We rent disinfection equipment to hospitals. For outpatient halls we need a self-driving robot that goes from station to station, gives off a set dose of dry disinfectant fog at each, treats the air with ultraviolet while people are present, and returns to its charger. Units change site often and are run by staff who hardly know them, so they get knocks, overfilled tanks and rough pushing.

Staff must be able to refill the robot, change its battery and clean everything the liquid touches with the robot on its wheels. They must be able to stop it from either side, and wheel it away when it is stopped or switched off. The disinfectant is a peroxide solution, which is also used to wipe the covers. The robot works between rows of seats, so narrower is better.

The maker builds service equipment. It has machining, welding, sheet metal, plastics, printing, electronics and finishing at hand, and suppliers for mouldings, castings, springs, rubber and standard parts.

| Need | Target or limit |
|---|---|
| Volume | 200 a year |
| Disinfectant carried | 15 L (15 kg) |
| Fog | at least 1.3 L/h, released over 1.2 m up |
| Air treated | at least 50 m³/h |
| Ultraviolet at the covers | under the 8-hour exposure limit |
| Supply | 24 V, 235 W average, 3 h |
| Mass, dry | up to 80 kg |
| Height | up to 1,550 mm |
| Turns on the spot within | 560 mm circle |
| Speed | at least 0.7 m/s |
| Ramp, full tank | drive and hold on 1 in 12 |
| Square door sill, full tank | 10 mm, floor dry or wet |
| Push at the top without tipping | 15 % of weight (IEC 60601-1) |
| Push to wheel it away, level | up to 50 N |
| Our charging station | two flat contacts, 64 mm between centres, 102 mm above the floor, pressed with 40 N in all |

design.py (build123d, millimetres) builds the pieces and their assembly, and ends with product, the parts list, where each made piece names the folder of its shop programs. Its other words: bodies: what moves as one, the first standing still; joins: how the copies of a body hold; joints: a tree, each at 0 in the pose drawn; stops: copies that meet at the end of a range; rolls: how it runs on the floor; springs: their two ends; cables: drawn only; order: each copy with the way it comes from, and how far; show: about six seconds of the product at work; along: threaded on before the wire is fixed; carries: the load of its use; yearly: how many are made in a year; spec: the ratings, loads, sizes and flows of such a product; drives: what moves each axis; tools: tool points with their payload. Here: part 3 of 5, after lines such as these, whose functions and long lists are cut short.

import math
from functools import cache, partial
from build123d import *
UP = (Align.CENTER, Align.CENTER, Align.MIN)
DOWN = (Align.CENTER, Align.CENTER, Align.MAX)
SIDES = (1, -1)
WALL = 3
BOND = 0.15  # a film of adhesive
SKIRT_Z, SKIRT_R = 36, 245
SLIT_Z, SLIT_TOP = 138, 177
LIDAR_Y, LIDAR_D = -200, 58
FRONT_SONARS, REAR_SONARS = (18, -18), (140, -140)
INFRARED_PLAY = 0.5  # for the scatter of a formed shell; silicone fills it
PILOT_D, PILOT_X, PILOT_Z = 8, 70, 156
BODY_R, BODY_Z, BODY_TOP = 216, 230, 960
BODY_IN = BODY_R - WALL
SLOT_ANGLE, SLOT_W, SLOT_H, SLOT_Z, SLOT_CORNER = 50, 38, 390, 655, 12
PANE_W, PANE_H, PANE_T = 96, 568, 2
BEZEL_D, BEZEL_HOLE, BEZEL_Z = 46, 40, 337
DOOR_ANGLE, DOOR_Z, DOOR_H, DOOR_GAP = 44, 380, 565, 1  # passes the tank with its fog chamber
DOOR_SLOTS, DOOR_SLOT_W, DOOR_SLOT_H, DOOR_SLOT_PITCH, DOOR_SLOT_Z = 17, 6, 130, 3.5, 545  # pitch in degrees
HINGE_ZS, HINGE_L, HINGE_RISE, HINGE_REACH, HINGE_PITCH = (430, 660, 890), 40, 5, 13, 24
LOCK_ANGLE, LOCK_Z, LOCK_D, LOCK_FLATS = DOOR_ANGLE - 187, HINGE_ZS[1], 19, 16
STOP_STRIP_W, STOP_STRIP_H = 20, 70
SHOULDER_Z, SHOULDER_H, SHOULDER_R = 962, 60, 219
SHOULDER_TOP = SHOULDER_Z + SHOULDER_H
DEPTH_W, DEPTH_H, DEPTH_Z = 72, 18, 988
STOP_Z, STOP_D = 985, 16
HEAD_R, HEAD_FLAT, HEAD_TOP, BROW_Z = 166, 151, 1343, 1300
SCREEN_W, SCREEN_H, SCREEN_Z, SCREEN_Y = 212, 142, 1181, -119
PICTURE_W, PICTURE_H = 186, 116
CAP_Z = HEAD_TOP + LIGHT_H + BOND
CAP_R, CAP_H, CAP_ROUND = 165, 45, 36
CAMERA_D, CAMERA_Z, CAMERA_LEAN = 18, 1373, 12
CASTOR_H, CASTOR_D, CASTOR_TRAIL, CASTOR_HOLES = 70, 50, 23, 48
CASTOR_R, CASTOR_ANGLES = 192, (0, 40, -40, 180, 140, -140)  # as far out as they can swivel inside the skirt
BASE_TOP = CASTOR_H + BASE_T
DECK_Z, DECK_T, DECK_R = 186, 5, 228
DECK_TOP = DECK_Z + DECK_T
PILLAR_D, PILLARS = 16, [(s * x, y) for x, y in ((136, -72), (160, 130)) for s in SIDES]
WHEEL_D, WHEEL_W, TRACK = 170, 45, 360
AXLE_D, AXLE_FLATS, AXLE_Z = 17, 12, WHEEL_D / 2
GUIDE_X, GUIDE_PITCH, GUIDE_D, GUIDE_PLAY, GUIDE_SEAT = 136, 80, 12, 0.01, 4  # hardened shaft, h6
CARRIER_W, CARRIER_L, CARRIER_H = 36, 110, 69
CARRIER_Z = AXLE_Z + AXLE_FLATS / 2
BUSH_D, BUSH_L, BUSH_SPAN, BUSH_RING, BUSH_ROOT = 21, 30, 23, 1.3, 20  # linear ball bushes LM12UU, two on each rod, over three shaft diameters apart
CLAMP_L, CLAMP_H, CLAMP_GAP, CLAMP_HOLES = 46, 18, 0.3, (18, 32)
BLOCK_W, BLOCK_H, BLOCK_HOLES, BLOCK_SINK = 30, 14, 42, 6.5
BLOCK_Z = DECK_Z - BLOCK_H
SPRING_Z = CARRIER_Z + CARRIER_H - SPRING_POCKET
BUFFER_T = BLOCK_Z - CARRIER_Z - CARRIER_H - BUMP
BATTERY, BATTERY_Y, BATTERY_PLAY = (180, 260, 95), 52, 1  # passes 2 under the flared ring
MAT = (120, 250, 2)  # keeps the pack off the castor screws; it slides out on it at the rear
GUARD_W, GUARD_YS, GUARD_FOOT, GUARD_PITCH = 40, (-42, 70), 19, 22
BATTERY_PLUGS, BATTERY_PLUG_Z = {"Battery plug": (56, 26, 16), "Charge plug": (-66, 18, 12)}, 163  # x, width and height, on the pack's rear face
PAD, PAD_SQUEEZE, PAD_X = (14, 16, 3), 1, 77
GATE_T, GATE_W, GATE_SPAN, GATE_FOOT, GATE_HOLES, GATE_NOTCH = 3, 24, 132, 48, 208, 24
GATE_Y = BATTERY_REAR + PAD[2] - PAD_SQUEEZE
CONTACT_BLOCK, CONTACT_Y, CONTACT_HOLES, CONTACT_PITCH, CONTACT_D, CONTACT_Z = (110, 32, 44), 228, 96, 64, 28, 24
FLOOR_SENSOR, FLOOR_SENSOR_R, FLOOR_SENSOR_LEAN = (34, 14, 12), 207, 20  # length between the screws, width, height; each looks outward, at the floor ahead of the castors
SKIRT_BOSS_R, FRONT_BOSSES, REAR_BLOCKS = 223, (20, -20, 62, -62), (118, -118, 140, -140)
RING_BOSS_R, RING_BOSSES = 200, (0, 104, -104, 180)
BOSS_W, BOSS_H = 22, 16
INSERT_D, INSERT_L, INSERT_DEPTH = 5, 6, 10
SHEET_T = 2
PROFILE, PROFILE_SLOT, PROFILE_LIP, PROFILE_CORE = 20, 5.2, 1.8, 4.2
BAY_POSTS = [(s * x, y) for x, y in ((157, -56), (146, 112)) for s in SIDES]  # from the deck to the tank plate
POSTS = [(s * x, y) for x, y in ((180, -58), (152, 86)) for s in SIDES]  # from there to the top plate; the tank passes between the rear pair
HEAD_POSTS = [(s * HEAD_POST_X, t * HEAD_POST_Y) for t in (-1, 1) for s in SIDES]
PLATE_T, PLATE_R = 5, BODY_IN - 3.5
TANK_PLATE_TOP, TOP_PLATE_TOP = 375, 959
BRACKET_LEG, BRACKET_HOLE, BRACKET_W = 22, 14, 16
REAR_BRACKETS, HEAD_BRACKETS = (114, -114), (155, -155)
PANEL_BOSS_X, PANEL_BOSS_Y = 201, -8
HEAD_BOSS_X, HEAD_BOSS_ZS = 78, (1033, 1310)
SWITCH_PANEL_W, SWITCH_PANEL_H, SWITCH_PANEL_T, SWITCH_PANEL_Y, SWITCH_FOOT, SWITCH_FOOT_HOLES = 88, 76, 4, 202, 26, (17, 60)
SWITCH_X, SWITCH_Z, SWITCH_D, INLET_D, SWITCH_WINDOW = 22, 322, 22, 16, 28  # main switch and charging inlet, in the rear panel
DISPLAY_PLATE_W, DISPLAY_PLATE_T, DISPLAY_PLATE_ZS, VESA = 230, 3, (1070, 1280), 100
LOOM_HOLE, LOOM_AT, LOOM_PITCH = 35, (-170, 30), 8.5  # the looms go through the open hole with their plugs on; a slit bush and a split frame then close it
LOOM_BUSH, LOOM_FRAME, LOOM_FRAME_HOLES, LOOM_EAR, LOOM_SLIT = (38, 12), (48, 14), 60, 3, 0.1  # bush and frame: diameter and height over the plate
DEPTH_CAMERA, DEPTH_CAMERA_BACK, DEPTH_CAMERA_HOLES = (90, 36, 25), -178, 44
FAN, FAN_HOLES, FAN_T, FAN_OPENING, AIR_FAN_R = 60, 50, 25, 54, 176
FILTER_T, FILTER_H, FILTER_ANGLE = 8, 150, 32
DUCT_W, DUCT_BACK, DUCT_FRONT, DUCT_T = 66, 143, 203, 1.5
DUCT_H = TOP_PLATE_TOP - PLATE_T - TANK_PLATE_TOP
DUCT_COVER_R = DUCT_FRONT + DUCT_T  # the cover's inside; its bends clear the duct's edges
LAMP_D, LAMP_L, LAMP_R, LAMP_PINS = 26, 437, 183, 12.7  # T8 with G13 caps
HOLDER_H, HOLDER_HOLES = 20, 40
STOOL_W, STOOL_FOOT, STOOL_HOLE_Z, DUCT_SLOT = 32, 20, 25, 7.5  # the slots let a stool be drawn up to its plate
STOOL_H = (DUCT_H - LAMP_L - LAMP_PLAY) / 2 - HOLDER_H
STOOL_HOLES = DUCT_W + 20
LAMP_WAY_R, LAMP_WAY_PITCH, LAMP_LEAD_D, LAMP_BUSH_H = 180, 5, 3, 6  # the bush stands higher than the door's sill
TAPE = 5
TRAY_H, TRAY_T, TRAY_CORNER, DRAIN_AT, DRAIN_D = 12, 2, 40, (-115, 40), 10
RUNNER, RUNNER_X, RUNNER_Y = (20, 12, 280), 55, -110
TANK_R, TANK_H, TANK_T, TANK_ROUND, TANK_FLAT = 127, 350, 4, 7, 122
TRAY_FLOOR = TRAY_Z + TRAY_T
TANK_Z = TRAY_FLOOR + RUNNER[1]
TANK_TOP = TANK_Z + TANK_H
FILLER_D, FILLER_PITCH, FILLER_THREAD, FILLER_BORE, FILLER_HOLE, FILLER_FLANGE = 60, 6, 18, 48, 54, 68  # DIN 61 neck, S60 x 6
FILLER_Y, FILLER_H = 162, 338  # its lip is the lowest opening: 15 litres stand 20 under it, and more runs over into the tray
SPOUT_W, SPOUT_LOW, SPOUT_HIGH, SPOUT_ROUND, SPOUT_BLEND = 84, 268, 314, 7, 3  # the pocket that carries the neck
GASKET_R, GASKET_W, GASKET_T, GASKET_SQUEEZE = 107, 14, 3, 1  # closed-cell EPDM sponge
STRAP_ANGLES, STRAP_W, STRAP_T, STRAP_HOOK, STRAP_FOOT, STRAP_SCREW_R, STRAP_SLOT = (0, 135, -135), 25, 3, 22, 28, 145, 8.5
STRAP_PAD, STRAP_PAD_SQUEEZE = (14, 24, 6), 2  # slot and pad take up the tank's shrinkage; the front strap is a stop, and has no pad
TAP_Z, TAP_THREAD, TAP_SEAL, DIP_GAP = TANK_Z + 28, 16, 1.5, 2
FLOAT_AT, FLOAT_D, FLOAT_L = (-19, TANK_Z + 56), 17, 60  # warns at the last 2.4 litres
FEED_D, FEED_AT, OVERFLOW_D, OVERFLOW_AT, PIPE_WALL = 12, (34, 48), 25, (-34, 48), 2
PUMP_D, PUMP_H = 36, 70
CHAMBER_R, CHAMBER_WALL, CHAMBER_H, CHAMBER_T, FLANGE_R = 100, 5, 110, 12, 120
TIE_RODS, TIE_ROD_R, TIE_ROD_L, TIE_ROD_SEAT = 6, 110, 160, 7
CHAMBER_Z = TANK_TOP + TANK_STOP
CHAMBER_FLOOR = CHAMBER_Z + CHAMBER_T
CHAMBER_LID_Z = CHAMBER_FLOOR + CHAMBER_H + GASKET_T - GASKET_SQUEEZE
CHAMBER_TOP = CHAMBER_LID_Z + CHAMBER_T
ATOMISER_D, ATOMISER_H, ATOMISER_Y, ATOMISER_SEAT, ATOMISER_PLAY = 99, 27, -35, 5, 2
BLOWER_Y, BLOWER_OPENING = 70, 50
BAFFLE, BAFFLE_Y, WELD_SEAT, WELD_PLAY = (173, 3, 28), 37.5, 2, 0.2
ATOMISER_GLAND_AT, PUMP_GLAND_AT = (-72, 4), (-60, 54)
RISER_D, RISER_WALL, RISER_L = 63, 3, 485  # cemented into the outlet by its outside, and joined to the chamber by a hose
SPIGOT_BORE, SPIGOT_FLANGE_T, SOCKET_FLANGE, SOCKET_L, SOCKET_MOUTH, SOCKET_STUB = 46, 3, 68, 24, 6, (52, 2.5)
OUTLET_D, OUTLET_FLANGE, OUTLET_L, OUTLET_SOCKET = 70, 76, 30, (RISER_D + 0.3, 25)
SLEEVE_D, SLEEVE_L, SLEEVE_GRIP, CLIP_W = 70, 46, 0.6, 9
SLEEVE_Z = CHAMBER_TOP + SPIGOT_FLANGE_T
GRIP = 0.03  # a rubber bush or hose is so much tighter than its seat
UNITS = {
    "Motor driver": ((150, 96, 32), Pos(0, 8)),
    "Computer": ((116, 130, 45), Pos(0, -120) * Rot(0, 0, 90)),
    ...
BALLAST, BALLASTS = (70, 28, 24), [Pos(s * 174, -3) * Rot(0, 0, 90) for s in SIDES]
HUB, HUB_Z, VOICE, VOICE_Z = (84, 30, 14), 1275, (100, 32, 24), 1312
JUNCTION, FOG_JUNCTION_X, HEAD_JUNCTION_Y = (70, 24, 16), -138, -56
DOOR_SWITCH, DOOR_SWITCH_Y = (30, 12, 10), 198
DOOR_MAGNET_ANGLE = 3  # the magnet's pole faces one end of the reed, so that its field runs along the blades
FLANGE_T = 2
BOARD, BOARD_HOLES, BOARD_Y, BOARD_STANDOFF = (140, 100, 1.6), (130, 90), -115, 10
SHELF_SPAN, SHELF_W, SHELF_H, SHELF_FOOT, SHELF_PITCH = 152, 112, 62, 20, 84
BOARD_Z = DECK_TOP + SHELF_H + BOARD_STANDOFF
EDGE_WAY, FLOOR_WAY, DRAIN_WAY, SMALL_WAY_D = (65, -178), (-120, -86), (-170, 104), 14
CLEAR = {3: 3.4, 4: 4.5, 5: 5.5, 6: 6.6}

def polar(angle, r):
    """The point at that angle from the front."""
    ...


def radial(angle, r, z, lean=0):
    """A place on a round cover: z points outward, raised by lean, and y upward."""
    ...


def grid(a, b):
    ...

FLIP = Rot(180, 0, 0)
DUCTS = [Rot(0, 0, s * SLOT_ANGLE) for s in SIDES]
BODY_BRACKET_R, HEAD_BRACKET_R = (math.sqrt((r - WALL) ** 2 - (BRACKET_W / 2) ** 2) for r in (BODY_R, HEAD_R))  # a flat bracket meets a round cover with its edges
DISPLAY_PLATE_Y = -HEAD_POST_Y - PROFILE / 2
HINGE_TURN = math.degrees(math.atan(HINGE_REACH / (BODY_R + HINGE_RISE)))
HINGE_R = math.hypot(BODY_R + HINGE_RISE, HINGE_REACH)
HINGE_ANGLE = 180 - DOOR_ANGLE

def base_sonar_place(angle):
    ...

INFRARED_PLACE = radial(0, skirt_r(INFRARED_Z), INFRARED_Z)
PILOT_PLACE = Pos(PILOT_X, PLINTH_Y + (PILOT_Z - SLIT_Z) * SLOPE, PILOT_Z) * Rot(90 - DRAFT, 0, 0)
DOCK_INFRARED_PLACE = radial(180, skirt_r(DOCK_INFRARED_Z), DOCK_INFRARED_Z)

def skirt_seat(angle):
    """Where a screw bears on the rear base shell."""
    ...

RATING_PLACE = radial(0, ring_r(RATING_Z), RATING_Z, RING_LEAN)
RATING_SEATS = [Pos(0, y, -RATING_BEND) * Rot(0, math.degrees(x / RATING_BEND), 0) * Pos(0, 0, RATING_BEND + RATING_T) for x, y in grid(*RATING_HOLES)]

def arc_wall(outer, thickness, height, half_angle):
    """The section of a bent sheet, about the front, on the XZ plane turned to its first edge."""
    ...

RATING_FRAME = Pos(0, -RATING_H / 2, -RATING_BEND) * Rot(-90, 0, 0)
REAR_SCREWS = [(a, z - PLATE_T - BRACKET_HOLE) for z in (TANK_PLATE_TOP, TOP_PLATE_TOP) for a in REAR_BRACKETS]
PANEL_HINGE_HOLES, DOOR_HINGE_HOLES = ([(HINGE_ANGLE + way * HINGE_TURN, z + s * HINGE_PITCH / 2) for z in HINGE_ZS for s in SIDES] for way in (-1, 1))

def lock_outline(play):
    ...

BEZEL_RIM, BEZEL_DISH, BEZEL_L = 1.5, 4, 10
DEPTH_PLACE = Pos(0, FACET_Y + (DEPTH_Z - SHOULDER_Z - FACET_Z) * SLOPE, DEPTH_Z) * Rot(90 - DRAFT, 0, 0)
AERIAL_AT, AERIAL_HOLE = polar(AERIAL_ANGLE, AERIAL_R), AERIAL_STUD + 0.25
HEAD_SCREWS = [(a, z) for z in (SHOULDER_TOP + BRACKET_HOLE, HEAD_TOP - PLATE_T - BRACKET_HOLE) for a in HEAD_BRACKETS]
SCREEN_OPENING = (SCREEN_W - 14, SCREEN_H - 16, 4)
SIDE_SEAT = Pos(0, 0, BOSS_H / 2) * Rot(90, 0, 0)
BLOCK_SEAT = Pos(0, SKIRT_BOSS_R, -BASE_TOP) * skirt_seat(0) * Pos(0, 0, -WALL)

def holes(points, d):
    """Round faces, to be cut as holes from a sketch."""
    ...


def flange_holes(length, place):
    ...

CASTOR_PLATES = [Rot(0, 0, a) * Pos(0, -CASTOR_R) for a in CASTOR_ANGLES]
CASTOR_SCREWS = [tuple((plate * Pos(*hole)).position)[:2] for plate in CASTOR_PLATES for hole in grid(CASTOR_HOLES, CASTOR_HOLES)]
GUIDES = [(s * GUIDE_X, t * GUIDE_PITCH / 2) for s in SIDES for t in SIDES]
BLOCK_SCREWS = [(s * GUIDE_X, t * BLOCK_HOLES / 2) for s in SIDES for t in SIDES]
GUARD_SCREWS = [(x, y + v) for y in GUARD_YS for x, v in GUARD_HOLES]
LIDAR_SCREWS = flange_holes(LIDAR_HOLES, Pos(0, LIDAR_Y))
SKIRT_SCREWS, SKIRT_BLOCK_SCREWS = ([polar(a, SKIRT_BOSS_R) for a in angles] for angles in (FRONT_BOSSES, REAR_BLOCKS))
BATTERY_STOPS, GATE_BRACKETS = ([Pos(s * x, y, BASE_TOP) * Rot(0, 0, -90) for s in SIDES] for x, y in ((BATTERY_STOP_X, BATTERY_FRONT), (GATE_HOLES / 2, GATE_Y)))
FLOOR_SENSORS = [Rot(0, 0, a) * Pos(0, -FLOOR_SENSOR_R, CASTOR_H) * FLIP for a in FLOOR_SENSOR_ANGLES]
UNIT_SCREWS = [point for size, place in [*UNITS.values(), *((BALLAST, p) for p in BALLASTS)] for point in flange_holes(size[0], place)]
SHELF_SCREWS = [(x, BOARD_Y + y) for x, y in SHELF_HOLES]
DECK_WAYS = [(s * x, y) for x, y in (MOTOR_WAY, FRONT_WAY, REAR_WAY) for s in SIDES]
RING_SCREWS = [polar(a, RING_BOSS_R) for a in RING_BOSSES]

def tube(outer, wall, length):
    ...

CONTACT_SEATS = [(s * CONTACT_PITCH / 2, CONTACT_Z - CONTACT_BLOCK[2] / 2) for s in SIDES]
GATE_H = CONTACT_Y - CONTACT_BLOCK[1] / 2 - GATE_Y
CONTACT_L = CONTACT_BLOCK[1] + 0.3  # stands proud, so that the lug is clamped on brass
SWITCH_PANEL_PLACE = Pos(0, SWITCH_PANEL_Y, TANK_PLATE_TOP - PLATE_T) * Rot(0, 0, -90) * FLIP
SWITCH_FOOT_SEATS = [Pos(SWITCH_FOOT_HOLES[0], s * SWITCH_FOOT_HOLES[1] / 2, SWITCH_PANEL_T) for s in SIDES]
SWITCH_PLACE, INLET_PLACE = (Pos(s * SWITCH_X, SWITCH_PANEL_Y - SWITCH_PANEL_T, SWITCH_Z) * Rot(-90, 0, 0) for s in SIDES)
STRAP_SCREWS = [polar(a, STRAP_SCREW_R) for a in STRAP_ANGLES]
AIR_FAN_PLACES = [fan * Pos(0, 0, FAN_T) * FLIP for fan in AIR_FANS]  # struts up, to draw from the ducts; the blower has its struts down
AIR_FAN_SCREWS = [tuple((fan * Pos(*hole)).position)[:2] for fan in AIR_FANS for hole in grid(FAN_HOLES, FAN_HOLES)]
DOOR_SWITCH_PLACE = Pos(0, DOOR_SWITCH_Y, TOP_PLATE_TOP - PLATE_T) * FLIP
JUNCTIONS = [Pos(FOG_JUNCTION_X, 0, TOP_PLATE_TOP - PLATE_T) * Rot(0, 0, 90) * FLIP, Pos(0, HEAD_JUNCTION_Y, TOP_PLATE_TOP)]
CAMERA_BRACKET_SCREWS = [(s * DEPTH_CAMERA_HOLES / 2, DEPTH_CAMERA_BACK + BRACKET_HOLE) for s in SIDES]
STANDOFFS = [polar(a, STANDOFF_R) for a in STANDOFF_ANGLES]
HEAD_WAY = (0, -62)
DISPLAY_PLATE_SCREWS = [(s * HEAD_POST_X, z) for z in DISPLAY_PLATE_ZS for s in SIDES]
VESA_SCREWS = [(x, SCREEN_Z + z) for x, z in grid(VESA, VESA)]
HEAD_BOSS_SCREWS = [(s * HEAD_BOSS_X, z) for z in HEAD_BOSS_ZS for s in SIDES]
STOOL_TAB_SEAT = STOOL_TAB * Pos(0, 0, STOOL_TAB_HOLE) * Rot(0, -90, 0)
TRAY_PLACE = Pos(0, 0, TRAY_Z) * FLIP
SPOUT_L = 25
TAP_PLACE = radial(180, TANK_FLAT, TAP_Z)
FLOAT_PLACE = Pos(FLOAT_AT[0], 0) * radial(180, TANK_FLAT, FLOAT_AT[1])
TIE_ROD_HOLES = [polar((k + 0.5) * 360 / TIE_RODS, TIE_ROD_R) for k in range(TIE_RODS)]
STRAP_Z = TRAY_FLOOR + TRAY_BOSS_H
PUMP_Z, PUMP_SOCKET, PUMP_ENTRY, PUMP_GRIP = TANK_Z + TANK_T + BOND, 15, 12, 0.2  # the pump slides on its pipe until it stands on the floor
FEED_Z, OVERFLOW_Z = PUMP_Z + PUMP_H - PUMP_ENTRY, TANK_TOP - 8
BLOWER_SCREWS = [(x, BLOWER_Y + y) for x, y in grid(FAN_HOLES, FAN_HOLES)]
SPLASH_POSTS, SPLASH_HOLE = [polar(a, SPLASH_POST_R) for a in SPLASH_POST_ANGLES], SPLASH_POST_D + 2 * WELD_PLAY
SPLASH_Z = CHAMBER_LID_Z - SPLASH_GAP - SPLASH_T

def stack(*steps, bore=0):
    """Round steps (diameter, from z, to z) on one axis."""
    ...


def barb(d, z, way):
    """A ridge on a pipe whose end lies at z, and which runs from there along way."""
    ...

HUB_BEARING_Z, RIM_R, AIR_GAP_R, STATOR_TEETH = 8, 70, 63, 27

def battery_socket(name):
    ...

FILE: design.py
@cache
def make_cap_camera():
    with BuildPart() as camera:
        add(stack((CAMERA_D, -26, 0.5), (CAMERA_D + 3, 0.5, 1.5)))
        with Locations((0, 0, 1.5)):
            Cylinder(5, 1, mode=Mode.SUBTRACT)
    return camera.part


@cache
def make_depth_camera():  # its back lies on z = 0, its lenses on y = 0
    low = TOP_PLATE_TOP + BRACKET_HOLE - DEPTH_Z
    with BuildPart() as camera:
        with BuildSketch():
            with Locations((0, low + DEPTH_CAMERA[1] / 2 - 8)):
                RectangleRounded(*DEPTH_CAMERA[:2], 6)
        extrude(amount=DEPTH_CAMERA[2])
        with Locations((0, 0, DEPTH_CAMERA[2])), GridLocations(24, 0, 3, 1):
            Cylinder(5, 2, mode=Mode.SUBTRACT)
        with Locations((0, low, 0)), GridLocations(DEPTH_CAMERA_HOLES, 0, 2, 1):
            Cylinder(2, 8, align=UP, mode=Mode.SUBTRACT)
    return camera.part


SCREEN_BEZEL, SCREEN_DEPTH = 3.5, DISPLAY_PLATE_Y - DISPLAY_PLATE_T - SCREEN_Y


@cache
def make_touchscreen():
    with BuildPart() as screen:
        with BuildSketch():
            RectangleRounded(SCREEN_W, SCREEN_H, 6)
        extrude(amount=SCREEN_BEZEL)
        with BuildSketch():
            RectangleRounded(SCREEN_OPENING[0] - 2, SCREEN_OPENING[1] - 2, 4)
        extrude(amount=-SCREEN_DEPTH)
        with Locations((0, 0, -SCREEN_DEPTH)), GridLocations(VESA, VESA, 2, 2):  # VESA 100
            Cylinder(2, 8, align=UP, mode=Mode.SUBTRACT)
    return screen.part


@cache
def make_touchscreen_glass():
    with BuildPart() as glass:
        with Locations((0, 0, SCREEN_BEZEL)):
            Box(PICTURE_W, PICTURE_H, 0.7, align=UP)
    return glass.part


STOP_RISE, STOP_HEAD, STOP_TRAVEL, STOP_DEEP, STOP_COLLAR = 17, 26, 4, 30, 3


@cache
def make_stop_button_body():
    with BuildPart() as body:
        add(stack((20, 0, STOP_COLLAR), (STOP_D, -12, 0)))
        with Locations((0, 0, -12)):  # the contact block
            Box(11, 11, STOP_DEEP - 12, align=DOWN)
        with Locations((0, 0, STOP_COLLAR)):
            Cylinder(6.6, STOP_TRAVEL + 4, align=DOWN, mode=Mode.SUBTRACT)
    return body.part


@cache
def make_stop_button_head():
    with BuildPart() as head:
        add(stack((STOP_HEAD, STOP_COLLAR + STOP_TRAVEL, STOP_RISE), (13, STOP_COLLAR - 4, STOP_RISE - 2)))
        fillet(head.edges().sort_by(Axis.Z)[-1], 6)
    return head.part


RELEASE_BARREL = 16  # barrel thread, major diameter
RELEASE_HEAD = 18  # head diameter
RELEASE_HEAD_H = 2  # head height
RELEASE_BUTTON = 12  # button diameter
RELEASE_RAISE = 0.3  # how far the button stands above the head
RELEASE_TRAVEL = 2.5  # button travel
RELEASE_THREAD_L = 15  # threaded length behind the panel's front
RELEASE_DEPTH = 26  # depth behind the panel's front, without the tabs
RELEASE_TABS = [[-4.0, 0], [0, 0], [4.0, 0]]  # tabs' places, x and y
RELEASE_TAB_L = 7  # tab length
RELEASE_NUT = 18  # nut across flats
RELEASE_PANEL = 2  # panel thickness for which the nut is drawn
RELEASE_RING = []  # diameter of the light ring, on lit sizes


def make_release_body():
    with BuildPart() as body:
        with Locations((0, 0, RELEASE_HEAD_H / 2)):
            Cylinder(RELEASE_HEAD / 2, RELEASE_HEAD_H)
        chamfer(body.edges().sort_by(Axis.Z)[-1], 0.8)
        with Locations((0, 0, -RELEASE_THREAD_L / 2)):
            Cylinder(RELEASE_BARREL / 2, RELEASE_THREAD_L)
        with Locations((0, 0, -RELEASE_DEPTH / 2)):
            Cylinder(RELEASE_BARREL / 2 - 1, RELEASE_DEPTH)  # plastic switch block
        with Locations(*[(x, y, -RELEASE_DEPTH - RELEASE_TAB_L / 2) for x, y in RELEASE_TABS]):
            Box(0.5, 2.2 if RELEASE_BARREL < 14 else 2.8, RELEASE_TAB_L)
        with Locations(*[Location((x, y, -RELEASE_DEPTH - RELEASE_TAB_L + 2), (0, 90, 0)) for x, y in RELEASE_TABS]):
            Cylinder(0.6, 1, mode=Mode.SUBTRACT)
        for ring in RELEASE_RING:  # light ring round the button
            with Locations((0, 0, RELEASE_HEAD_H)):
                Cylinder(ring / 2, 0.5, mode=Mode.SUBTRACT)
        with Locations((0, 0, RELEASE_HEAD_H - 2.6 - RELEASE_TRAVEL)):
            Cylinder(RELEASE_BUTTON / 2 + 0.1, 9, align=(Align.CENTER, Align.CENTER, Align.MIN), mode=Mode.SUBTRACT)
    return body.part


def make_release_button():
    with BuildPart() as button:
        with Locations((0, 0, RELEASE_HEAD_H - 2.5)):
            Cylinder(RELEASE_BUTTON / 2, 2.5 + RELEASE_RAISE, align=(Align.CENTER, Align.CENTER, Align.MIN))
        fillet(button.edges().sort_by(Axis.Z)[-1], 0.25)
    return button.part

def make_release_nut():
    with BuildPart() as nut:
        with BuildSketch(Plane.XY.offset(-RELEASE_PANEL)):
            RegularPolygon(RELEASE_NUT / 2, 6, major_radius=False)
            Circle(RELEASE_BARREL / 2 + 0.04, mode=Mode.SUBTRACT)
        extrude(amount=-3)
    return nut.part


@cache
def make_fan_frame(side, pitch):
    with BuildPart() as frame:
        with BuildSketch(Plane.XY, Plane.XY.offset(FAN_T - 4)):
            RectangleRounded(side, side, 0.42 * (side - pitch))
        extrude(amount=4)
        Cylinder(side / 2 - 0.2, FAN_T, align=UP)
        with GridLocations(pitch, pitch, 2, 2):
            Cylinder(4, FAN_T, align=UP)
            Hole(2.15)
        Hole(side / 2 - 1.5)
        Cylinder(side / 5 + 3, 3, align=UP)
        with PolarLocations(side / 4, 4):  # struts that hold the motor
            Box(side / 2 - 2, 4, 3, align=UP)
        Cylinder(1.5, FAN_T - 8, align=UP)
    return frame.part


@cache
def make_fan_rotor(side):  # it turns anticlockwise about its z, and the air leaves past the struts
    hub, tip, low, high = side / 5 + 3, side / 2 - 2.5, 3.4, FAN_T - 0.5
    with BuildPart() as rotor:
        with Locations((0, 0, (low + high) / 2)), PolarLocations((hub + tip) / 2, 7):
            Box(tip - hub + 8, 1.4, 22, rotation=(-45, 0, 0))
        with Locations((0, 0, low)):
            Cylinder(tip, high - low, align=UP, mode=Mode.INTERSECT)
            Cylinder(hub, high - low, align=UP)
        Cylinder(1.55, FAN_T - 7, align=UP, mode=Mode.SUBTRACT)
    return rotor.part


@cache
def make_filter_mat():
    with BuildPart() as mat:
        revolve(arc_wall(BODY_IN, FILTER_T, FILTER_H, FILTER_ANGLE), Axis.Z, 2 * FILTER_ANGLE)
    return mat.part


@cache
def make_charging_inlet():
    with BuildPart() as inlet:
        add(stack((20, -3, 0), (12, -10, 0), (INLET_D, 0, 14)))
        with Locations((0, 0, 14)):
            Cylinder(6.5, 9, align=DOWN, mode=Mode.SUBTRACT)
    return inlet.part


@cache
def make_main_switch_knob():
    with BuildPart() as knob:
        add(stack((20, -10, -4), (9.9, -4, 14), (21, 12.2, 16)))  # the contact rotor keeps it in the body
        with Locations((0, 0, 16)):
            Box(6, 20, 14, align=UP)
    return knob.part


@cache
def make_main_switch_body():
    with BuildPart() as body:
        add(stack((36, -30, 0), (SWITCH_D, 0, 12)))
        add(stack((20.2, -10.1, -3.9), (10, -4, 12)), mode=Mode.SUBTRACT)
    return body.part


LAMP_PIN_D = 2.3


@cache
def make_lamp():
    with BuildPart() as lamp:
        Cylinder(LAMP_D / 2, LAMP_L, align=UP)
        with Locations((0, 0, -7)), GridLocations(LAMP_PINS, 0, 2, 1):
            Cylinder(LAMP_PIN_D / 2, LAMP_L + 14, align=UP)
    return lamp.part


@cache
def make_lamp_holder():  # G13: the pins slide in along y and are turned a quarter
    with BuildPart() as holder:
        with BuildSketch():
            RectangleRounded(HOLDER_HOLES + 12, 26, 4)
            add(holes(flange_holes(HOLDER_HOLES, Pos()), CLEAR[4]), mode=Mode.SUBTRACT)
        extrude(amount=FLANGE_T)
        Cylinder(15, HOLDER_H, align=UP)
        with BuildSketch(Plane.XY.offset(HOLDER_H)):
            Circle((LAMP_PINS + LAMP_PIN_D) / 2 - 0.02)  # the spring contacts, which bear on the pins
            Circle((LAMP_PINS - LAMP_PIN_D) / 2, mode=Mode.SUBTRACT)
            Rectangle(2.8, 32)
        extrude(amount=-8, mode=Mode.SUBTRACT)
    return holder.part


@cache
def make_pump():
    with BuildPart() as pump:
        add(stack((PUMP_D, 0, PUMP_H - PUMP_SOCKET - 2), (FEED_D + 4, 0, PUMP_H), bore=FEED_D - 2 * PIPE_WALL))
        with PolarLocations(0, 3, angular_range=180):  # intake slots in its foot
            Box(PUMP_D + 2, 6, 6, align=UP, mode=Mode.SUBTRACT)
        with Locations((0, 0, PUMP_H)):
            Cylinder((FEED_D - PUMP_GRIP) / 2, PUMP_SOCKET, align=DOWN, mode=Mode.SUBTRACT)
    return pump.part


@cache
def make_atomiser():
    with BuildPart() as atomiser:
        Cylinder(ATOMISER_D / 2, ATOMISER_H, align=UP)
        with Locations((0, 0, ATOMISER_H)):
            with PolarLocations(30, 5):  # ceramic discs under their retaining rings
                Cylinder(13, 4)
                Cylinder(10, 8, mode=Mode.SUBTRACT)
            Box(20, 5, 26, align=UP)  # the level sensor's loop
            Box(12, 5, 22, align=UP, mode=Mode.SUBTRACT)
    return atomiser.part


TAP_PLUG = Pos(0, 0, 22) * Rot(-90, 0, 0)
TAP_BORE, TAP_SHANK, TAP_TAIL, TAP_NUT, DIP_D, DIP_BACK = 8, 13, 23, 6, 16, 32


@cache
def make_tap_body():  # a 12 mm hose is pushed on, and hung lower than the tank to drain it
    with BuildPart() as body:
        add([stack((FEED_D, -TAP_TAIL, 48), (TAP_THREAD, -TAP_SHANK, TAP_SEAL), (24, TAP_SEAL, 6)), barb(FEED_D, 48, -1), TAP_PLUG * stack((22, -11, 11))])
        Hole(TAP_BORE / 2)
        add(TAP_PLUG * stack((14, -8, 11), (16, 7.4, 9.1)), mode=Mode.SUBTRACT)
    return body.part


DIP_L = TAP_Z - TANK_Z - TANK_T - DIP_GAP


@cache
def make_dip_elbow():  # on the tap's tail, and down to the tank's floor
    leg = Pos(0, 0, -DIP_BACK) * Rot(90, 0, 0)
    with BuildPart() as elbow:
        add([stack((DIP_D, -DIP_BACK - DIP_D / 2, -TAP_SHANK)), leg * stack((DIP_D - 2, 0, DIP_L))])
        add([stack((FEED_D - 0.08, -TAP_TAIL, -TAP_SHANK), (TAP_BORE, -DIP_BACK - TAP_BORE / 2 - 1, -TAP_TAIL)), leg * stack((TAP_BORE + 1, 0, DIP_L))], mode=Mode.SUBTRACT)
    return elbow.part


FLOAT_STUB = 10


@cache
def make_float_switch():  # goes in from inside, and seals on the wall's inner face
    flange = -TANK_T - TAP_SEAL
    return stack((TAP_THREAD, flange, FLOAT_STUB), (24, flange - 4, flange), (10, flange - 16, flange - 4), (FLOAT_D, flange - FLOAT_L, flange - 16))


@cache
def make_tap_plug():
    with BuildPart() as plug:
        add(stack((13.96, -7.9, 16), (15.8, 7.5, 9)))  # a bead keeps it in the body
        Cylinder(4, 20, rotation=(0, 90, 0), mode=Mode.SUBTRACT)
        with Locations((8, 0, 16)):
            Box(30, 8, 6, align=UP)
    return plug.part


NECK_H = FILLER_H - SPOUT_HIGH


@cache
def make_filler_neck():  # its lip lies at z = 0
    return stack((FILLER_D, -NECK_H, 0), (FILLER_FLANGE, -NECK_H, 3 - NECK_H), (FILLER_HOLE - 2 * WELD_PLAY, -NECK_H - TANK_T, -NECK_H), bore=FILLER_BORE)


@cache
def make_filler_cap():  # its liner lies on the neck's lip, at z = 0
    with BuildPart() as cap:
        Cylinder(FILLER_D / 2 + 3, FILLER_THREAD, align=DOWN)
        Cylinder(FILLER_D / 2 + 3, 3, align=UP)
        fillet(cap.edges().sort_by(Axis.Z)[-1], 2)
        Cylinder(FILLER_D / 2, FILLER_THREAD, align=DOWN, mode=Mode.SUBTRACT)
    return cap.part


@cache
def make_riser_sleeve():
    return tube(SLEEVE_D, (SLEEVE_D - RISER_D + SLEEVE_GRIP) / 2, SLEEVE_L)


DRAIN_HOSE_D, DRAIN_HOSE_LAP = 13, 12


@cache
def make_drain_hose():  # from the tray's spout, past the wheel, to under the base plate; z = 0 is the floor
    top = TRAY_FLOOR - SPOUT_L + DRAIN_HOSE_LAP
    with BuildPart() as hose:
        with BuildLine() as way:
            FilletPolyline((*DRAIN_AT, top), (*DRAIN_AT, 325), (*DRAIN_WAY, 262), (*DRAIN_WAY, CASTOR_H - 8), radius=40)
        with BuildSketch(Plane((*DRAIN_AT, top))):
            Circle(DRAIN_HOSE_D / 2)
            Circle(DRAIN_D * (1 - GRIP) / 2, mode=Mode.SUBTRACT)
        sweep(path=way.line)
    return hose.part


@cache
def make_hose_clip():
    with BuildPart() as clip:
        add(tube(SLEEVE_D + 0.6, 0.7, CLIP_W))  # drawn tight
        with Locations((0, SLEEVE_D / 2, 0)):
            Box(14, 7, CLIP_W, align=(Align.CENTER, Align.MIN, Align.MIN))
    return clip.part


TIE_BUNDLE, TIE_W, TIE_T, TIE_HEAD_L, TIE_HEAD_W, TIE_HEAD_H = DRAIN_HOSE_D - 0.6, 3.6, 1.2, 6.4, 6.2, 4.6  # drawn tight


@cache
def make_hose_tie():
    r = TIE_BUNDLE / 2
    with BuildPart() as tie:
        with Locations((-r - TIE_T / 2, 0, -r - TIE_HEAD_H / 2)):
            Box(TIE_HEAD_L, TIE_HEAD_W, TIE_HEAD_H)
            fillet(tie.edges().filter_by(Axis.Z), TIE_HEAD_L / 5)
            fillet(tie.faces().sort_by(Axis.Z)[0].edges(), TIE_T / 3)
            Box(TIE_T * 2, TIE_W + 0.6, TIE_HEAD_H, mode=Mode.SUBTRACT)  # the slot for the tail
            Box(TIE_T, TIE_W, TIE_HEAD_H)  # the tail, cut flush
        with BuildSketch(Plane.XZ):  # the strap leaves the head sideways and comes back down into it
            Circle(r + TIE_T)
            with Locations((-(r + TIE_T) / 2, -(r + TIE_T) / 2)):
                Rectangle(r + TIE_T, r + TIE_T)
            Circle(r, mode=Mode.SUBTRACT)
            with Locations((-r / 2, -r / 2)):
                Rectangle(r, r, mode=Mode.SUBTRACT)
        extrude(amount=TIE_W / 2, both=True)
    return tie.part


def rim_seal(r):
    return tube(2 * (r + TAPE), TAPE, TAPE)


LEAF_T, KNUCKLE_R = 3, 4.5


@cache
def make_hinge_leaf(fixed):
    """The pin lies on y; the fixed leaf has the outer knuckles and the pin, and reaches toward -x."""
    way, middle = (-1 if fixed else 1), HINGE_L / 2.5 + 0.4 * fixed
    knuckles = [(-HINGE_L / 2, -middle / 2), (middle / 2, HINGE_L / 2)] if fixed else [(-middle / 2, middle / 2)]
    with BuildPart() as leaf:
        with Locations((way * HINGE_REACH, 0, -HINGE_RISE)):
            Box(16, HINGE_L, LEAF_T, align=UP)
            with GridLocations(0, HINGE_PITCH, 1, 2):
                Hole(CLEAR[4] / 2)
        for low, high in knuckles:
            with Locations((0, (low + high) / 2, 0)):
                Cylinder(KNUCKLE_R, high - low, rotation=(90, 0, 0))
                with Locations((way * 4, 0, -HINGE_RISE)):
                    Box(6, high - low, LEAF_T, align=UP)
        Cylinder(2 if fixed else 2.05, HINGE_L, rotation=(90, 0, 0), mode=Mode.ADD if fixed else Mode.SUBTRACT)
    return leaf.part


LOCK_L, LOCK_GRIP, LOCK_CAM, LOCK_SQUARE = 16, 9, 33, 6


@cache
def make_lock_barrel():
    with BuildPart() as barrel:
        extrude(lock_outline(0), -LOCK_L)
        add(stack((23, 0, 2.5)))
        Hole(6.55)
    return barrel.part


@cache
def make_lock_plug():
    with BuildPart() as plug:
        add(stack((13, -LOCK_L - 0.2, 2.5)))
        with Locations((0, 0, -LOCK_L)):
            Box(LOCK_SQUARE, LOCK_SQUARE, 2.2, align=DOWN)
        with Locations((0, 0, 2.5)):
            Box(2, 7.5, 12, mode=Mode.SUBTRACT)
        with Locations((0, 0, -LOCK_L - 2.2)):
            Cylinder(2, 8, align=UP, mode=Mode.SUBTRACT)
    return plug.part


@cache
def make_lock_cam():
    with BuildPart() as cam:
        with BuildSketch(Plane.XZ):
            Polygon((-8, -LOCK_L - 0.2), (14, -LOCK_L - 0.2), (16, -LOCK_GRIP), (LOCK_CAM, -LOCK_GRIP), (LOCK_CAM, -LOCK_GRIP - 2), (17.5, -LOCK_GRIP - 2), (15.5, -LOCK_L - 2.2), (-8, -LOCK_L - 2.2), align=None)
        extrude(amount=7, both=True)
        Box(LOCK_SQUARE, LOCK_SQUARE, 3 * LOCK_L, mode=Mode.SUBTRACT)
    return cam.part


LUG_T = 1


@cache
def make_ring_lug():
    with BuildPart() as lug:
        add(stack((16, 0, LUG_T), bore=5.3))
        with Locations((0, 7, 0)):
            Box(6, 9, LUG_T, align=(Align.CENTER, Align.MIN, Align.MIN))
        with Locations((0, 12, 0)):
            Box(6, 8, 6, align=(Align.CENTER, Align.MIN, Align.MIN))
    return lug.part


@cache
def make_guide_bush():
    with BuildPart() as bush:
        Cylinder(BUSH_D / 2, BUSH_L, align=UP)
        chamfer(bush.edges().filter_by(GeomType.CIRCLE), BUSH_D * 0.02)
        with Locations((0, 0, BUSH_L / 2 - BUSH_SPAN / 2), (0, 0, BUSH_L / 2 + BUSH_SPAN / 2 - BUSH_RING)):  # grooves for retaining rings
            Cylinder(BUSH_D, BUSH_RING, align=UP, mode=Mode.SUBTRACT)
            Cylinder(BUSH_ROOT / 2, BUSH_RING, align=UP)
        with Locations((0, 0, 0), (0, 0, BUSH_L - BUSH_D * 0.03)):  # the end seals lie a little inside the sleeve
            Cylinder(BUSH_D * 0.3 + GUIDE_D * 0.2, BUSH_D * 0.03, align=UP, mode=Mode.SUBTRACT)
        Cylinder(GUIDE_D / 2 + 0.02, BUSH_L, align=UP, mode=Mode.SUBTRACT)
    return bush.part


@cache
def make_threaded_insert():
    return stack((INSERT_D, -INSERT_L, 0), bore=4)


@cache
def make_pilot_lamp():
    return stack((PILOT_D - 0.1, -10, 0), (PILOT_D + 2, 0, 2))


# ---------------------------------------------------------------- where each copy stands


def on(z, points, turn=Pos()):
    return [Pos(*point, z) * turn for point in points]


def upright(y, points, way=-1):
    """Places (x, z) on an upright face; z points along way in y."""
    return [Pos(x, y, z) * Rot(-90 * way, 0, 0) for x, z in points]


def each(frames, *inner):
    return [frame * place for frame in frames for place in inner]


def cover_bracket(angle, r, z, hanging=False):
    """Its tapped leg lies against a round cover, and its foot points inward."""
    return Rot(0, 0, angle + 90) * Pos(-r, 0, z) * (FLIP if hanging else Pos())


def seats(length, frames):
    """The heads of the two screws in a unit's flanges."""
    return each(frames, *[Pos(s * length / 2, 0, FLANGE_T) for s in SIDES])


SWAP = Rot(0, -90, 0) * FLIP  # exchanges a bracket's legs
WHEEL_UNITS = [Rot(0, 0, 0), Rot(0, 0, 180)]  # the robot's left, then its right
HUBS = each(WHEEL_UNITS, Pos(TRACK / 2, 0, AXLE_Z) * Rot(0, 90, 0))
CASTOR_PLACES = [Pos(*polar(a, CASTOR_R), CASTOR_H) * Rot(0, 0, -90) for a in CASTOR_ANGLES]
CLAMP_Z = CARRIER_Z - CLAMP_GAP - CLAMP_H
CONTACT_BLOCK_PLACE = Pos(0, CONTACT_Y + CONTACT_BLOCK[1] / 2, BASE_TOP + CONTACT_BLOCK[2] / 2) * Rot(90, 0, 0)
CONTACT_PLACES = each([CONTACT_BLOCK_PLACE], *on(0, CONTACT_SEATS))
GATE_PLACE = upright(GATE_Y, [(0, BASE_TOP + BRACKET_HOLE)], 1)[0]
SKIRT_BOSSES, SKIRT_BLOCKS = ([Rot(0, 0, a) * Pos(0, -SKIRT_BOSS_R, BASE_TOP) for a in angles] for angles in (FRONT_BOSSES, REAR_BLOCKS))
LOOM_ENTRIES = [Pos(*LOOM_AT, z) for z in (TANK_PLATE_TOP, TOP_PLATE_TOP)]
LOOM_FRAMES = each(LOOM_ENTRIES, *[Rot(0, 0, s * 90) for s in SIDES])
POST_SEATS = upright(DISPLAY_PLATE_Y, DISPLAY_PLATE_SCREWS)
REAR_PANEL_BRACKETS = [cover_bracket(a, BODY_BRACKET_R, z + BRACKET_HOLE, True) for a, z in REAR_SCREWS]
HEAD_SHELL_BRACKETS = [cover_bracket(a, HEAD_BRACKET_R, z, z > SHOULDER_TOP) for z in (SHOULDER_TOP, HEAD_TOP - PLATE_T) for a in HEAD_BRACKETS]
PANEL_BRACKETS = [Pos(s * PANEL_BOSS_X, PANEL_BOSS_Y, z) * Rot(0, turn, 0) * Rot(0, 0, 90) * SWAP for z, turn in ((TANK_PLATE_TOP, 0), (TOP_PLATE_TOP - PLATE_T, 180)) for s in SIDES]
CAMERA_BRACKETS = [Pos(x, DEPTH_CAMERA_BACK, TOP_PLATE_TOP) * Rot(0, 0, 90) * SWAP for x, _ in CAMERA_BRACKET_SCREWS]
PANEL_BOSSES = [Pos(0, 0, z) * Rot(0, 90 - 90 * s, 0) * Pos(PANEL_BOSS_X, PANEL_BOSS_Y, -BOSS_H / 2) for z in (TANK_PLATE_TOP + BRACKET_HOLE, TOP_PLATE_TOP - PLATE_T - BRACKET_HOLE) for s in SIDES]
HEAD_BOSSES = [Pos(0, 0, z) * Rot(0, 90 - 90 * s, 0) * Pos(HEAD_BOSS_X, DISPLAY_PLATE_Y - DISPLAY_PLATE_T, -BOSS_H / 2) for z in HEAD_BOSS_ZS for s in SIDES]
THROUGH_FOOT, INTO_LEG = Pos(BRACKET_HOLE, 0, SHEET_T), Pos(-PLATE_T, 0, BRACKET_HOLE) * Rot(0, -90, 0)
STOOLS = each(DUCTS, Pos(0, -LAMP_R, TANK_PLATE_TOP), Pos(0, -LAMP_R, TOP_PLATE_TOP - PLATE_T) * Rot(0, 180, 0))
HOLDERS = each(STOOLS, Pos(0, 0, STOOL_H))
DUCT_PLACES = [radial(s * SLOT_ANGLE, DUCT_BACK, TANK_PLATE_TOP + DUCT_H / 2) for s in SIDES]
BEZELS = [radial(s * SLOT_ANGLE, BODY_R, BEZEL_Z) for s in SIDES]
HINGES = [radial(HINGE_ANGLE, HINGE_R, z) for z in HINGE_ZS]
LOCK_PLACE = radial(LOCK_ANGLE, BODY_R, LOCK_Z)
UNIT_PLACES = {name: Pos(0, 0, DECK_TOP) * place for name, (_, place) in UNITS.items()}
BALLAST_PLACES = each([Pos(0, 0, DECK_TOP)], *BALLASTS)
BOARD_POSTS = [(x, BOARD_Y + y) for x, y in grid(*BOARD_HOLES)]
SCREEN_PLACE = radial(0, -SCREEN_Y, SCREEN_Z)
HUB_PLACE, VOICE_PLACE = upright(DISPLAY_PLATE_Y, [(0, HUB_Z)], 1)[0], upright(DISPLAY_PLATE_Y - DISPLAY_PLATE_T, [(0, VOICE_Z)])[0]
FILLER_PLACE = Pos(0, FILLER_Y, TANK_Z + FILLER_H)
SOCKET_PLACE, OUTLET_PLACE = Pos(0, 0, CHAMBER_TOP + SPIGOT_FLANGE_T), Pos(0, 0, CAP_Z + CAP_H) * FLIP
RISER_Z = CAP_Z + CAP_H - OUTLET_L + OUTLET_SOCKET[1] - RISER_L
STANDOFF_L = SHOULDER_TOP - WALL - TOP_PLATE_TOP
STRAPS = [Rot(0, 0, a - 90) * Pos(0, 0, STRAP_Z) for a in STRAP_ANGLES]
STOOL_NUTS = [place for s in SIDES for place in (
    Pos(s * STOOL_HOLES / 2, 0, SHEET_T), Pos(s * HOLDER_HOLES / 2, 0, STOOL_H - SHEET_T) * FLIP, Pos(s * (DUCT_W / 2 - DUCT_T - SHEET_T), 0, STOOL_HOLE_Z) * Rot(0, -90 * s, 0))]
STOOL_NUTS += [STOOL_TAB_SEAT * Pos(0, 0, -SHEET_T) * FLIP]
WASHER_T = 1


def behind_nut(r, d):
    """How far out from the axis a nut of that size lies on a round wall's inside."""
    return math.sqrt(r**2 - (d / 2) ** 2)


PLACES = {
    # chassis
    "Base plate": [Pos(0, 0, CASTOR_H)],
    "Castor plate": each([Pos(0, 0, CASTOR_H)], *CASTOR_PLATES),
    "Castor fork": CASTOR_PLACES,
    "Castor wheel": CASTOR_PLACES,
    "Castor screw": on(CASTOR_H - 2, CASTOR_SCREWS, FLIP),
    "Pillar": on(BASE_TOP, PILLARS),
    "Guide rod": on(BASE_TOP, GUIDES),
    "Base screw": on(CASTOR_H, GUIDES + PILLARS, FLIP),
    "Rebound washer": on(BASE_TOP, GUIDES),
    "Bump buffer": on(BLOCK_Z - BUFFER_T, GUIDES),
    "Wheel carrier": each(WHEEL_UNITS, Pos(GUIDE_X, 0, CARRIER_Z)),
    "Guide bush": each(on(CARRIER_Z, GUIDES), Pos(), Pos(0, 0, CARRIER_H) * FLIP),
    "Hub motor stator": HUBS,
    "Hub motor brake": HUBS,
    "Hub motor rotor": HUBS,
    "Hub motor tyre": HUBS,
    "Hub motor bearing": each(HUBS, Pos(0, 0, HUB_BEARING_Z), FLIP * Pos(0, 0, HUB_BEARING_Z)),
    "Axle clamp": each(WHEEL_UNITS, Pos(GUIDE_X, 0, CLAMP_Z)),
    "Clamp screw": each(each(WHEEL_UNITS, Pos(GUIDE_X, 0)), *on(CLAMP_Z, grid(*CLAMP_HOLES), FLIP)),
    "Suspension spring": each(WHEEL_UNITS, Pos(GUIDE_X, 0, SPRING_Z)),
    "Upper block": each(WHEEL_UNITS, Pos(GUIDE_X, 0, BLOCK_Z)),
    "Guide screw": on(DECK_Z - BLOCK_SINK, GUIDES),
    "Battery mat": [Pos(0, BATTERY_Y, BASE_TOP)],
    "Battery": [Pos(0, BATTERY_Y, BASE_TOP + MAT[2])],
    "Battery guard": [Pos(0, y, BASE_TOP) for y in GUARD_YS],
    **{name: [battery_socket(name)] for name in BATTERY_PLUGS},
    "Battery gate": [GATE_PLACE],
    "Gate screw": each([GATE_PLACE], *[Pos(s * GATE_HOLES / 2, 0, GATE_T) for s in SIDES]),
    "Battery pad": each([GATE_PLACE], *[Pos(s * PAD_X, 0) * FLIP for s in SIDES]),
    "Guard nut": on(BASE_TOP + SHEET_T, GUARD_SCREWS),
    "Guard screw": on(CASTOR_H, GUARD_SCREWS, FLIP),
    "Contact block": [CONTACT_BLOCK_PLACE],
    "Charging contact": CONTACT_PLACES,
    "Ring lug": each(CONTACT_PLACES, Pos(0, 0, CONTACT_L)),
    "Contact screw": each(CONTACT_PLACES, Pos(0, 0, CONTACT_L + LUG_T)),
    "Contact block screw": each([GATE_PLACE], *[Pos(s * CONTACT_HOLES / 2, 0, GATE_H - GATE_T) * FLIP for s in SIDES]),
    "Floor sensor": FLOOR_SENSORS,
    "Floor sensor screw": seats(FLOOR_SENSOR[0], FLOOR_SENSORS),
    "Lidar": [Pos(0, LIDAR_Y, BASE_TOP)],
    "Underside screw": on(CASTOR_H, LIDAR_SCREWS + SKIRT_SCREWS, FLIP),
    "Deck": [Pos(0, 0, DECK_Z)],
    "Deck seal": [Pos(0, 0, DECK_Z)],
    "Deck screw": on(DECK_TOP, PILLARS + BLOCK_SCREWS),
    # base covers
    "Front base shell": [Pos(0, 0, SKIRT_Z)],
    "Rear base shell": [Pos(0, 0, SKIRT_Z)],
    "Skirt boss": SKIRT_BOSSES,
    "Skirt block": SKIRT_BLOCKS,
    "Skirt block screw": on(BASE_TOP + BOSS_H, SKIRT_BLOCK_SCREWS),
    "Skirt screw": [skirt_seat(a) for a in REAR_BLOCKS],
    "Threaded insert": each(SKIRT_BOSSES, FLIP) + each(SKIRT_BLOCKS, BLOCK_SEAT) + each(PANEL_BOSSES + HEAD_BOSSES, SIDE_SEAT * FLIP),
    "Safety edge": [Pos(0, 0, SKIRT_Z)],
    "Sonar": [base_sonar_place(a) for a in FRONT_SONARS + REAR_SONARS] + each(BEZELS, Pos(0, 0, -BEZEL_DISH)),
    "Infrared receiver": each([INFRARED_PLACE, DOCK_INFRARED_PLACE], Pos(0, BOND - INFRARED_PLAY / 2)),  # bedded on the window's sill
    "Pilot lamp": [PILOT_PLACE],
    "Flared ring": [Pos(0, 0, SLIT_TOP)],
    "Ring boss": [Rot(0, 0, a) * Pos(0, -RING_BOSS_R, DECK_TOP) for a in RING_BOSSES],
    "Ring screw": on(DECK_TOP + 7, RING_SCREWS),
    "Rating plate": [RATING_PLACE * RATING_FRAME],
    "Rating plate screw": each([RATING_PLACE], *RATING_SEATS),
    # frame
    "Bay post": on(DECK_TOP, BAY_POSTS),
    "Frame post": on(TANK_PLATE_TOP, POSTS),
    "Head post": on(TOP_PLATE_TOP, HEAD_POSTS),
    "Post screw": [seat for posts, low, high in ((BAY_POSTS, DECK_Z, TANK_PLATE_TOP), (POSTS, TANK_PLATE_TOP - PLATE_T, TOP_PLATE_TOP), (HEAD_POSTS, TOP_PLATE_TOP - PLATE_T, HEAD_TOP))
                   for seat in on(low, posts, FLIP) + on(high, posts)],
    "Slot nut": each(POST_SEATS, Pos(0, 0, -PROFILE_LIP) * Rot(0, 0, 90)),
    "Slot screw": each(POST_SEATS, Pos(0, 0, DISPLAY_PLATE_T)),
    "Tank plate": [Pos(0, 0, TANK_PLATE_TOP - PLATE_T)],
    "Top plate": [Pos(0, 0, TOP_PLATE_TOP - PLATE_T)],
    "Plate seal": [Pos(0, 0, z - PLATE_T) for z in (TANK_PLATE_TOP, TOP_PLATE_TOP)],
    "Head plate": [Pos(0, 0, HEAD_TOP - PLATE_T)],
    "Cover bracket": BATTERY_STOPS + REAR_PANEL_BRACKETS + PANEL_BRACKETS + CAMERA_BRACKETS + HEAD_SHELL_BRACKETS + GATE_BRACKETS,
    "Bracket nut": each(REAR_PANEL_BRACKETS + PANEL_BRACKETS + CAMERA_BRACKETS + HEAD_SHELL_BRACKETS + GATE_BRACKETS, Pos(SHEET_T, 0, BRACKET_HOLE) * Rot(0, 90, 0)),
    "Bracket screw": each(BATTERY_STOPS + REAR_PANEL_BRACKETS + HEAD_SHELL_BRACKETS[2:] + GATE_BRACKETS, THROUGH_FOOT),
    "Foot screw": each(PANEL_BRACKETS + CAMERA_BRACKETS, INTO_LEG),
    # electrics
    **{name: [place] for name, place in UNIT_PLACES.items()},
    "Lamp ballast": BALLAST_PLACES,
    "Unit screw": on(DECK_TOP + FLANGE_T, UNIT_SCREWS),
    "Board shelf": [Pos(0, BOARD_Y, DECK_TOP)],
    "Shelf screw": on(DECK_TOP + SHEET_T, SHELF_SCREWS),
    "Board standoff": on(DECK_TOP + SHELF_H, BOARD_POSTS),
    "Board screw": on(DECK_TOP + SHELF_H - SHEET_T, BOARD_POSTS, FLIP) + on(BOARD_Z + BOARD[2], BOARD_POSTS),
    "Control board": [Pos(0, BOARD_Y, BOARD_Z)],
    "Switch panel": [SWITCH_PANEL_PLACE],
    "Switch panel screw": each([SWITCH_PANEL_PLACE], *SWITCH_FOOT_SEATS),

    "Main switch body": [SWITCH_PLACE],
    "Main switch knob": [SWITCH_PLACE],
    "Main switch nut": [SWITCH_PLACE * Pos(0, 0, SWITCH_PANEL_T)],
    "Charging inlet": [INLET_PLACE],
    "Charging inlet nut": [INLET_PLACE * Pos(0, 0, SWITCH_PANEL_T)],
    "Door switch": [DOOR_SWITCH_PLACE],
    "Junction box": JUNCTIONS,
    "USB hub": [HUB_PLACE],
    "Voice module": [VOICE_PLACE],
    "Module screw": seats(DOOR_SWITCH[0], [DOOR_SWITCH_PLACE]) + seats(JUNCTION[0], JUNCTIONS) + seats(HUB[0], [HUB_PLACE]) + seats(VOICE[0], [VOICE_PLACE]),
    "Module nut": [place * Pos(s * size[0] / 2, 0, -DISPLAY_PLATE_T) * FLIP for size, place in ((HUB, HUB_PLACE), (VOICE, VOICE_PLACE)) for s in SIDES],
    "Small bush": on(BASE_TOP, [EDGE_WAY, FLOOR_WAY]),
    "Cable bush": on(DECK_TOP, DECK_WAYS) + on(HEAD_TOP, [HEAD_WAY]),
    "Loom bush": LOOM_ENTRIES[:1],
    "Top loom bush": LOOM_ENTRIES[1:],
    "Loom frame": LOOM_FRAMES,
    "Loom frame screw": each(LOOM_FRAMES, Pos(LOOM_FRAME_HOLES / 2, 0, LOOM_EAR)),
    "Spout bush": on(TANK_PLATE_TOP - PLATE_T, [DRAIN_AT], FLIP),
    "Lamp lead bush": each(DUCTS, Pos(0, -LAMP_WAY_R, TANK_PLATE_TOP)),
    # air and ultraviolet
    "Air fan frame": AIR_FAN_PLACES,
    "Air fan rotor": AIR_FAN_PLACES,
    "Fan screw": on(TOP_PLATE_TOP + FAN_T, AIR_FAN_SCREWS),
    "Filter mat": [Rot(0, 0, 180) * Pos(0, 0, DOOR_SLOT_Z - FILTER_H / 2)],
    "Lamp duct": DUCT_PLACES,
    "Duct cover": each(DUCT_PLACES, Pos(0, 0, DUCT_COVER_R - DUCT_BACK)),
    "Duct cover screw": each(STOOLS, STOOL_TAB_SEAT * Pos(0, 0, DUCT_T)),
    "Lamp stool": STOOLS,
    "Stool nut": each(STOOLS, *STOOL_NUTS),
    "Lamp holder": HOLDERS,
    "Holder screw": seats(HOLDER_HOLES, HOLDERS),
    "Duct screw": each(STOOLS, *[Pos(s * DUCT_W / 2, 0, STOOL_HOLE_Z) * Rot(0, 90 * s, 0) for s in SIDES]),
    "Stool screw": each(STOOLS, *[Pos(s * STOOL_HOLES / 2, 0, -PLATE_T) * FLIP for s in SIDES]),
    "Ultraviolet lamp": each(HOLDERS[::2], Pos(0, 0, HOLDER_H)),
    # tank and fog system
    "Drip tray": [TRAY_PLACE],
    "Tray boss": on(TRAY_FLOOR, STRAP_SCREWS),
    "Tray runner": upright(RUNNER_Y, [(s * RUNNER_X, TRAY_FLOOR + RUNNER[1] / 2) for s in SIDES], 1),
    "Drain spout": [Pos(*DRAIN_AT, TRAY_FLOOR - SPOUT_L)],
    "Tank": [Pos(0, 0, TANK_Z)],
    "Tank boss": on(TANK_TOP, TIE_ROD_HOLES),
    "Tank insert": on(TANK_TOP, TIE_ROD_HOLES),
    "Drain hose": [Pos()],
    "Hose tie": [Pos(*DRAIN_AT, TRAY_FLOOR - SPOUT_L + DRAIN_HOSE_LAP / 2) * Rot(90, 0, 0)],
    "Tank strap": STRAPS,
    "Strap pad": each(STRAPS[1:], Pos(TANK_R - STRAP_HOOK + STRAP_PAD[0] / 2, 0, CHAMBER_FLOOR - STRAP_Z)),
    "Strap screw": on(STRAP_Z + STRAP_T, STRAP_SCREWS),
    "Feed pipe": [Pos(*FEED_AT, FEED_Z)],
    "Overflow pipe": [Pos(*OVERFLOW_AT, OVERFLOW_Z)],
    "Pump": [Pos(*FEED_AT, PUMP_Z)],
    "Float switch": [FLOAT_PLACE],
    "Float switch seal": [FLOAT_PLACE * Pos(0, 0, -TANK_T - TAP_SEAL)],
    "Float switch nut": [FLOAT_PLACE],
    "Cable gland": on(CHAMBER_TOP, [PUMP_GLAND_AT, ATOMISER_GLAND_AT]),
    "Drain tap body": [TAP_PLACE],
    "Drain tap plug": [TAP_PLACE * TAP_PLUG],
    "Drain tap seal": [TAP_PLACE],
    "Drain tap nut": [TAP_PLACE * Pos(0, 0, -TANK_T) * FLIP],
    "Dip elbow": [TAP_PLACE],
    "Filler neck": [FILLER_PLACE],
    "Filler cap": [FILLER_PLACE],
    "Chamber floor": [Pos(0, 0, CHAMBER_Z)],
    "Chamber wall": [Pos(0, 0, CHAMBER_FLOOR - WELD_SEAT)],
    "Tank gasket": [Pos(0, 0, CHAMBER_Z - GASKET_T)],
    "Chamber gasket": [Pos(0, 0, CHAMBER_LID_Z - GASKET_T)],
    "Splash guard": [Pos(0, 0, SPLASH_Z)],
    "Splash post": on(SPLASH_Z, SPLASH_POSTS),
    "Chamber lid": [Pos(0, 0, CHAMBER_LID_Z)],
    "Baffle": upright(BAFFLE_Y + BAFFLE[1] / 2, [(0, CHAMBER_FLOOR + CHAMBER_H - GASKET_SQUEEZE - BAFFLE[2] / 2)]),
    "Tie rod": on(TANK_TOP - TIE_ROD_SEAT + TIE_ROD_L, TIE_ROD_HOLES),
    "Chamber washer": on(CHAMBER_FLOOR, TIE_ROD_HOLES),
    "Chamber nut": on(CHAMBER_FLOOR + WASHER_T, TIE_ROD_HOLES),
    "Thumb nut": on(CHAMBER_TOP, TIE_ROD_HOLES),
    "Atomiser": [Pos(0, ATOMISER_Y, CHAMBER_FLOOR - ATOMISER_SEAT)],
    "Blower frame": [Pos(0, BLOWER_Y, CHAMBER_TOP)],
    "Blower rotor": [Pos(0, BLOWER_Y, CHAMBER_TOP)],
    "Blower screw": on(CHAMBER_TOP + FAN_T, BLOWER_SCREWS),
    "Riser socket": [SOCKET_PLACE],
    "Riser sleeve": [Pos(0, 0, SLEEVE_Z)],
    "Hose clip": [Pos(0, 0, SLEEVE_Z + z) * Rot(0, 0, -90) for z in (8, SLEEVE_L - 3 - CLIP_W)],
    "Riser": [Pos(0, 0, RISER_Z)],
    "Fog outlet": [OUTLET_PLACE],
    # body covers
    "Front panel": [Pos(0, 0, BODY_Z)],
    "Lamp window": each(DUCTS, Pos(0, 0, TANK_PLATE_TOP + (DUCT_H - PANE_H) / 2)),
    "Sonar bezel": BEZELS,
    "Panel boss": PANEL_BOSSES,
    "Hidden screw": each(PANEL_BRACKETS + CAMERA_BRACKETS, THROUGH_FOOT) + upright(DISPLAY_PLATE_Y, HEAD_BOSS_SCREWS + VESA_SCREWS, 1),
    "Rear panel": [Rot(0, 0, 180) * Pos(0, 0, BODY_Z)],
    "Cover screw": [radial(a, BODY_R, z) for a, z in REAR_SCREWS] + [radial(a, HEAD_R, z) for a, z in HEAD_SCREWS],
    "Service door": [Rot(0, 0, 180) * Pos(0, 0, DOOR_Z)],
    "Door stop": [Rot(0, 0, 180.5 + DOOR_ANGLE) * Pos(0, 0, LOCK_Z - STOP_STRIP_H / 2)],
    "Door magnet": [radial(180 + DOOR_MAGNET_ANGLE, behind_nut(BODY_IN, 10) - 3, DOOR_Z + DOOR_H - 7)],
    "Hinge fixed leaf": each(HINGES, Rot(0, -HINGE_TURN, 0)),
    "Hinge moving leaf": each(HINGES, Rot(0, HINGE_TURN, 0)),
    "Hinge screw": [radial(a, BODY_R + LEAF_T, z) for a, z in PANEL_HINGE_HOLES + DOOR_HINGE_HOLES],
    "Hinge nut": [radial(a, behind_nut(BODY_IN, 8), z) * FLIP for a, z in PANEL_HINGE_HOLES + DOOR_HINGE_HOLES],
    "Lock barrel": [LOCK_PLACE],
    "Lock plug": [LOCK_PLACE],
    "Lock cam": [LOCK_PLACE],
    "Cam screw": [LOCK_PLACE * Pos(0, 0, -LOCK_L - 2.2) * FLIP],
    "Lock nut": [radial(LOCK_ANGLE, behind_nut(BODY_IN, 22), LOCK_Z) * Rot(180, 0, 90)],
    # shoulder and head
    "Shoulder": [Pos(0, 0, SHOULDER_Z)],
    "Shoulder standoff": on(TOP_PLATE_TOP, STANDOFFS),
    "Standoff screw": on(TOP_PLATE_TOP - PLATE_T, STANDOFFS, FLIP) + on(SHOULDER_TOP, STANDOFFS[:2]) + on(SHOULDER_TOP + SHEET_T, STANDOFFS[2:]),
    "Aerial": [Pos(*AERIAL_AT, SHOULDER_TOP)],
    "Aerial nut": [Pos(*AERIAL_AT, SHOULDER_TOP - WALL) * FLIP],
    "Camera window": [DEPTH_PLACE * Pos(0, 0, -WALL)],
    "Depth camera": upright(DEPTH_CAMERA_BACK, [(0, DEPTH_Z)]),
